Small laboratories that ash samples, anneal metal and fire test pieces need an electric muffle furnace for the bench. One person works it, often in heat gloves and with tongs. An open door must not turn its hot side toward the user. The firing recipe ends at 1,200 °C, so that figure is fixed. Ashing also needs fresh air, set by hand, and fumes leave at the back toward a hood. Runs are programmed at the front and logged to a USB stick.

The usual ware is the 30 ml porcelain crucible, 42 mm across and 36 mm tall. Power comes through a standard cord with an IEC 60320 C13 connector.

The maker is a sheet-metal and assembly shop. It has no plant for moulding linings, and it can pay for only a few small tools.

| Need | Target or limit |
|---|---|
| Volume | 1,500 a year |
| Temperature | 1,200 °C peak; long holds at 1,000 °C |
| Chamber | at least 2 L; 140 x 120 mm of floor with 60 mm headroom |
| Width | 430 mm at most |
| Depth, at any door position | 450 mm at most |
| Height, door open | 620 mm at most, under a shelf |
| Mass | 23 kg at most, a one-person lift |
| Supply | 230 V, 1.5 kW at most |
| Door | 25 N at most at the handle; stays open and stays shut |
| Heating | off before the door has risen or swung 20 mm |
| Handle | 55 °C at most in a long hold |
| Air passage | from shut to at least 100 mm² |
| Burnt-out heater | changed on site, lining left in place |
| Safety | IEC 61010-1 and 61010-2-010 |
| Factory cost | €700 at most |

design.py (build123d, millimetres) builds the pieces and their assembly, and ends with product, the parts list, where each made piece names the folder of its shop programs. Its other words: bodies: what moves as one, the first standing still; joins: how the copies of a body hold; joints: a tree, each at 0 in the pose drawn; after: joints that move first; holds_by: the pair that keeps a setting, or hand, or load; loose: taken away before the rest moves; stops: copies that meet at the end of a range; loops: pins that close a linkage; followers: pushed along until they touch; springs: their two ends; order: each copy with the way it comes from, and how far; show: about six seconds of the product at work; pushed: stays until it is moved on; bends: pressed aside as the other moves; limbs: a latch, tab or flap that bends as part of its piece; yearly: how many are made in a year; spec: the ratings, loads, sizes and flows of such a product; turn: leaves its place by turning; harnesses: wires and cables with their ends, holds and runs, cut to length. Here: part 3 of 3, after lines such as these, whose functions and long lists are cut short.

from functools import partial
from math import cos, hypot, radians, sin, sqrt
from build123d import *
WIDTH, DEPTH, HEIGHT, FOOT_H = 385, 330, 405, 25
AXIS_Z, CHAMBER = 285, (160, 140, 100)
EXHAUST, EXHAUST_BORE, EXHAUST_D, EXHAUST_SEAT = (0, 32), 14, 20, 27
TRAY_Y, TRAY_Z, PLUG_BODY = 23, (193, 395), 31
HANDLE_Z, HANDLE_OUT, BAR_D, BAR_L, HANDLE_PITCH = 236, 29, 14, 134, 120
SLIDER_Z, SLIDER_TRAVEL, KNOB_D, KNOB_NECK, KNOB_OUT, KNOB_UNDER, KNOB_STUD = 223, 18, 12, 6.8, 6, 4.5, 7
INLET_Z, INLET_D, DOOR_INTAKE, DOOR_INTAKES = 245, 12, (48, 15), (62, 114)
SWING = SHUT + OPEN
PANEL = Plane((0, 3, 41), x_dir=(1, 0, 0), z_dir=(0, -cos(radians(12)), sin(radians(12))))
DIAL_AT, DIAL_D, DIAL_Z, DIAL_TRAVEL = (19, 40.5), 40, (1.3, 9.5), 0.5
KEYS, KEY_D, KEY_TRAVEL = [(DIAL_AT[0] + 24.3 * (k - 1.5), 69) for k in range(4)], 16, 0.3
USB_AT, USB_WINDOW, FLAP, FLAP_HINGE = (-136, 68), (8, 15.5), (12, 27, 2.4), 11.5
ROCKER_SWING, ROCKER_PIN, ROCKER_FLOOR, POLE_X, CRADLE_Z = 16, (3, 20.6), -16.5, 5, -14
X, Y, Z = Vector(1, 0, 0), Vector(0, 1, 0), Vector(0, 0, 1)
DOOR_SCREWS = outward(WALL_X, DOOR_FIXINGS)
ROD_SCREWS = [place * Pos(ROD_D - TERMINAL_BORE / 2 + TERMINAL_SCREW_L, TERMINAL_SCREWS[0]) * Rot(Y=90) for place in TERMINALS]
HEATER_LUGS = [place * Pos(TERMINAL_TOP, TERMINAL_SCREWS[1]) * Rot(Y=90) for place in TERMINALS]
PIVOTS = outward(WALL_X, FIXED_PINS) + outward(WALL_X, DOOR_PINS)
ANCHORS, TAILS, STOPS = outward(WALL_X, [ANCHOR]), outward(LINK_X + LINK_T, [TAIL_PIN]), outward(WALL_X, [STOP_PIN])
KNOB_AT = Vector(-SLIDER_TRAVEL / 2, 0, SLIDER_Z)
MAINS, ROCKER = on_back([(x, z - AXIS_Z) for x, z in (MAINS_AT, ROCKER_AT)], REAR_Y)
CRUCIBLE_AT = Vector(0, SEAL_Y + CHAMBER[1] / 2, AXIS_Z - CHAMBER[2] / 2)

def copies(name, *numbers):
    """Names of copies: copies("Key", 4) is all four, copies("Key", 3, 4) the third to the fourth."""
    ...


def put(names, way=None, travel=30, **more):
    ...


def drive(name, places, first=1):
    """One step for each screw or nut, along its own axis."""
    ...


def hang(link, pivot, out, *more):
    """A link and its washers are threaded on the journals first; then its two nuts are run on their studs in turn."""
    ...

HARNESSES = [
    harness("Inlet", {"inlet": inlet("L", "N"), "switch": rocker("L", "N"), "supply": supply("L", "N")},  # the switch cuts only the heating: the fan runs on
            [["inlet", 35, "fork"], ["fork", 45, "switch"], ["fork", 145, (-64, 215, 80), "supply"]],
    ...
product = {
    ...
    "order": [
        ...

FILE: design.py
        put(copies("Cramp", 2), path=[[0, 0, -30], [0, -120, 0]]), put(copies("Cramp", 3, 4), path=[[0, 0, 30], [0, -120, 0]]),
        put("Thermocouple-1, Thermal cut-out-1", Y, 100), put(copies("Fixing screw", 3), Y),
        put("Door switch-1, Door switch arm-1", X), put(copies("Switch screw", 2), X),
        put(copies("Terminal", 4), Y), *drive("Terminal screw", ROD_SCREWS), *drive("Terminal washer", HEATER_LUGS), *drive("Terminal screw", HEATER_LUGS, 5),
        {"group": "door", "steps": [
            put("Door skin-1"), put(copies("Door stud", 2), X), put(copies("Door stud", 3, 4), -X), put("Badge plate-1", -Y), put(copies("Badge rivet", 2), -Y),
            put(copies("Handle standoff", 2), -Y), put("Handle bar-1", -Y), put(copies("Handle plate", 2), Y, 60), put(copies("Handle screw", 2), Y, 40),
            put("Shutter-1", Y, 60), put("Slider knob-1", -Y, 15), *[put(name, path=[[0, 8, 0], [0, 0, 50], [0, 60, 0]]) for name in ("Knob washer-1", "Knob nut-1")],
            {"group": "lining", "steps": [put("Door tray-1"), put("Door plug-1", X, 300)]}, put("@lining", Y, 70), *drive("Door screw", DOOR_SCREWS)]},  # tightened once the door hangs
        put("Crucible-1", -Y, 150), put("@door", -Y, 80),
        *drive("Stop post", STOPS), *drive("Spring post", ANCHORS),
        *hang("Lever-1", 1, -X, put("Lever stud-1", X), put("Spring post-3", -X)), *hang("Link-1", 2, -X),
        *hang("Lever-2", 3, X, put("Lever stud-2", -X), put("Spring post-4", X)), *hang("Link-2", 4, X),
        *drive("Lock nut", PIVOTS[:4]), put("Door spring-1", -X), put("Door spring-2", X),
        *[step for k, s, side in ((1, -1, "Left"), (2, 1, "Right")) for step in (
            {"group": f"side {k}", "steps": [put(f"{side} side panel-1"), put(f"Panel stud-{k}", X * s, 18), put(f"Panel nut-{k}", X * -s)]},
            put(f"@side {k}", X * s, 60), put(f"Panel nut-{k + 2}", X * -s))],
        put(copies("Side screw", 4), -Z, 15), put("Top cover-1", path=[[0, -5, 0], [0, 0, 40]]),
        {"group": "rear", "steps": [put("Rear panel-1"), put("Earth stud-3", Y), put("Earth washer-3", -Y), put("Earth nut-5", -Y), put("Earth nut-6", -Y)]},  # the ring lug goes between the nuts
        put("@rear", Y), put(copies("Rear screw", 10), Y),
    ],
    "harnesses": HARNESSES,
    "spec": {
        "size": [WIDTH, None, HEIGHT], "grams": 20000, "volts": 230, "watts": 1200, "range_c": [20, 1200], "wetted": ["Crucible-1"],
        "hot": {name: 1300 for name in copies("Heating element", 2)},
        "flows": [{"of": "air", "bar": 0, "in": (0, TRAY_Y - 8, INLET_Z), "out": (EXHAUST[0], DEPTH, AXIS_Z + EXHAUST[1]), "open": {"air": SLIDER_TRAVEL}, "shut": {"air": 0}, "bore": 10}],
        "acts": [
            {"act": "switch on", "joint": "power", "from": -ROCKER_SWING, "to": 0, "grip": "Power rocker-1", "at": (ROCKER * Pos(0, -9, 3.2)).position, "hold": "Base-1",
             "by": [*copies("Rocker spring", 2), *[[f"Rocker plunger-{k}", f"Contact blade-{k}"] for k in (1, 2)]],
             "curve": [[-ROCKER_SWING, 4.8], [-10, 4], [-6, -0.1], [-0.5, -1], [0, 4]], "source": "worked"},
            {"act": "door", "joint": "lift", "from": 0, "to": SWING, "grip": "Handle bar-1", "at": (HANDLE_PITCH / 6, -HANDLE_OUT, HANDLE_Z), "hold": "Base-1",
             "by": ["Door spring-1", "Door spring-2", ["Wave washer-1", "Lever-1"]], "curve": [[0, 15], [15, 9], [30, 3.5], [45, -1], [SWING, -4]], "source": "worked"},
            {"act": "set crucible in", "joint": "load", "from": 280, "to": 0, "grip": "Crucible-1", "at": CRUCIBLE_AT + Z * 28, "hold": "Base-1",
             "by": [["Crucible-1", "Muffle floor-1"]], "curve": [[280, 0.1], [0, 0.1]], "source": "worked"},
            {"act": "close door", "joint": "lift", "from": SWING, "to": 0, "grip": "Handle bar-1", "at": (0, -HANDLE_OUT, HANDLE_Z), "hold": "Base-1",
             "by": ["Door spring-1", "Door spring-2", ["Wave washer-1", "Lever-1"]], "curve": [[SWING, 14], [45, 11], [30, 7], [15, 1.5], [0, -4.5]], "source": "worked"},
            {"act": "set air slider", "joint": "air", "from": 0, "to": SLIDER_TRAVEL, "grip": "Slider knob-1", "at": KNOB_AT - Y * KNOB_OUT, "hold": "Base-1",
             "by": [["Shutter-1", "Door tray-1"], ["Shutter-1", "Door skin-1"]], "curve": [[0, 3.5], [1, 3], [SLIDER_TRAVEL, 3]], "source": "worked"},
            {"act": "knob detent", "joint": "dial.turn", "from": 0, "to": 30, "grip": "Dial-1", "at": PANEL.from_local_coords((*DIAL_AT, 6)), "hold": "Base-1",
             "by": [*copies("Detent spring", 2), *[[name, "Encoder shaft-1"] for name in copies("Detent roller", 2)]],
             "curve": [[0, 15], [7.5, 2], [14.5, -8], [15, 15], [22.5, 2], [29.5, -8], [30, 0]], "source": "worked"},
            {"act": "press dial", "joint": "dial.slide", "from": 0, "to": DIAL_TRAVEL, "grip": "Dial-1", "at": PANEL.from_local_coords((*DIAL_AT, DIAL_Z[1] - 0.3)), "hold": "Base-1",
             "by": ["snap of Encoder dome-1"], "curve": [[0, 2.8], [0.13, 6.4], [0.37, 4], [DIAL_TRAVEL, 7.6]], "source": "worked"},
            {"act": "key press", "joint": "start key", "from": 0, "to": KEY_TRAVEL, "grip": "Key-1", "at": PANEL.from_local_coords((*KEYS[0], 0.6)), "hold": "Base-1",
             "by": ["dome of the bought switch"], "curve": [[0, 0.3], [0.18, 2.6], [0.25, 1.4], [KEY_TRAVEL, 3]], "source": "usual for such a unit"},
            {"act": "open USB flap", "joint": "flap", "from": 0, "to": 90, "grip": "USB flap-1", "at": PANEL.from_local_coords((USB_AT[0], USB_AT[1] + 3 - FLAP[1] / 2, FLAP[2] - 0.5)), "hold": "Base-1",
             "by": [["USB flap-1", "Fascia-1"]], "curve": [[0, 1.2], [1, 0.7], [4, 0.1], [90, 0.01]], "source": "worked"},
        ],
    },
    "show": [
        {"move": {"lift": SWING}, "seconds": 1.8}, {"move": {"lift": 0}, "seconds": 1.6}, {"move": {"air": SLIDER_TRAVEL}, "seconds": 0.6},
        {"move": {"dial.turn": 180}, "seconds": 0.8}, {"move": {"start key": KEY_TRAVEL}, "seconds": 0.2}, {"move": {"start key": 0}, "seconds": 0.2}, {"light": True, "seconds": 0.8},
    ],
}
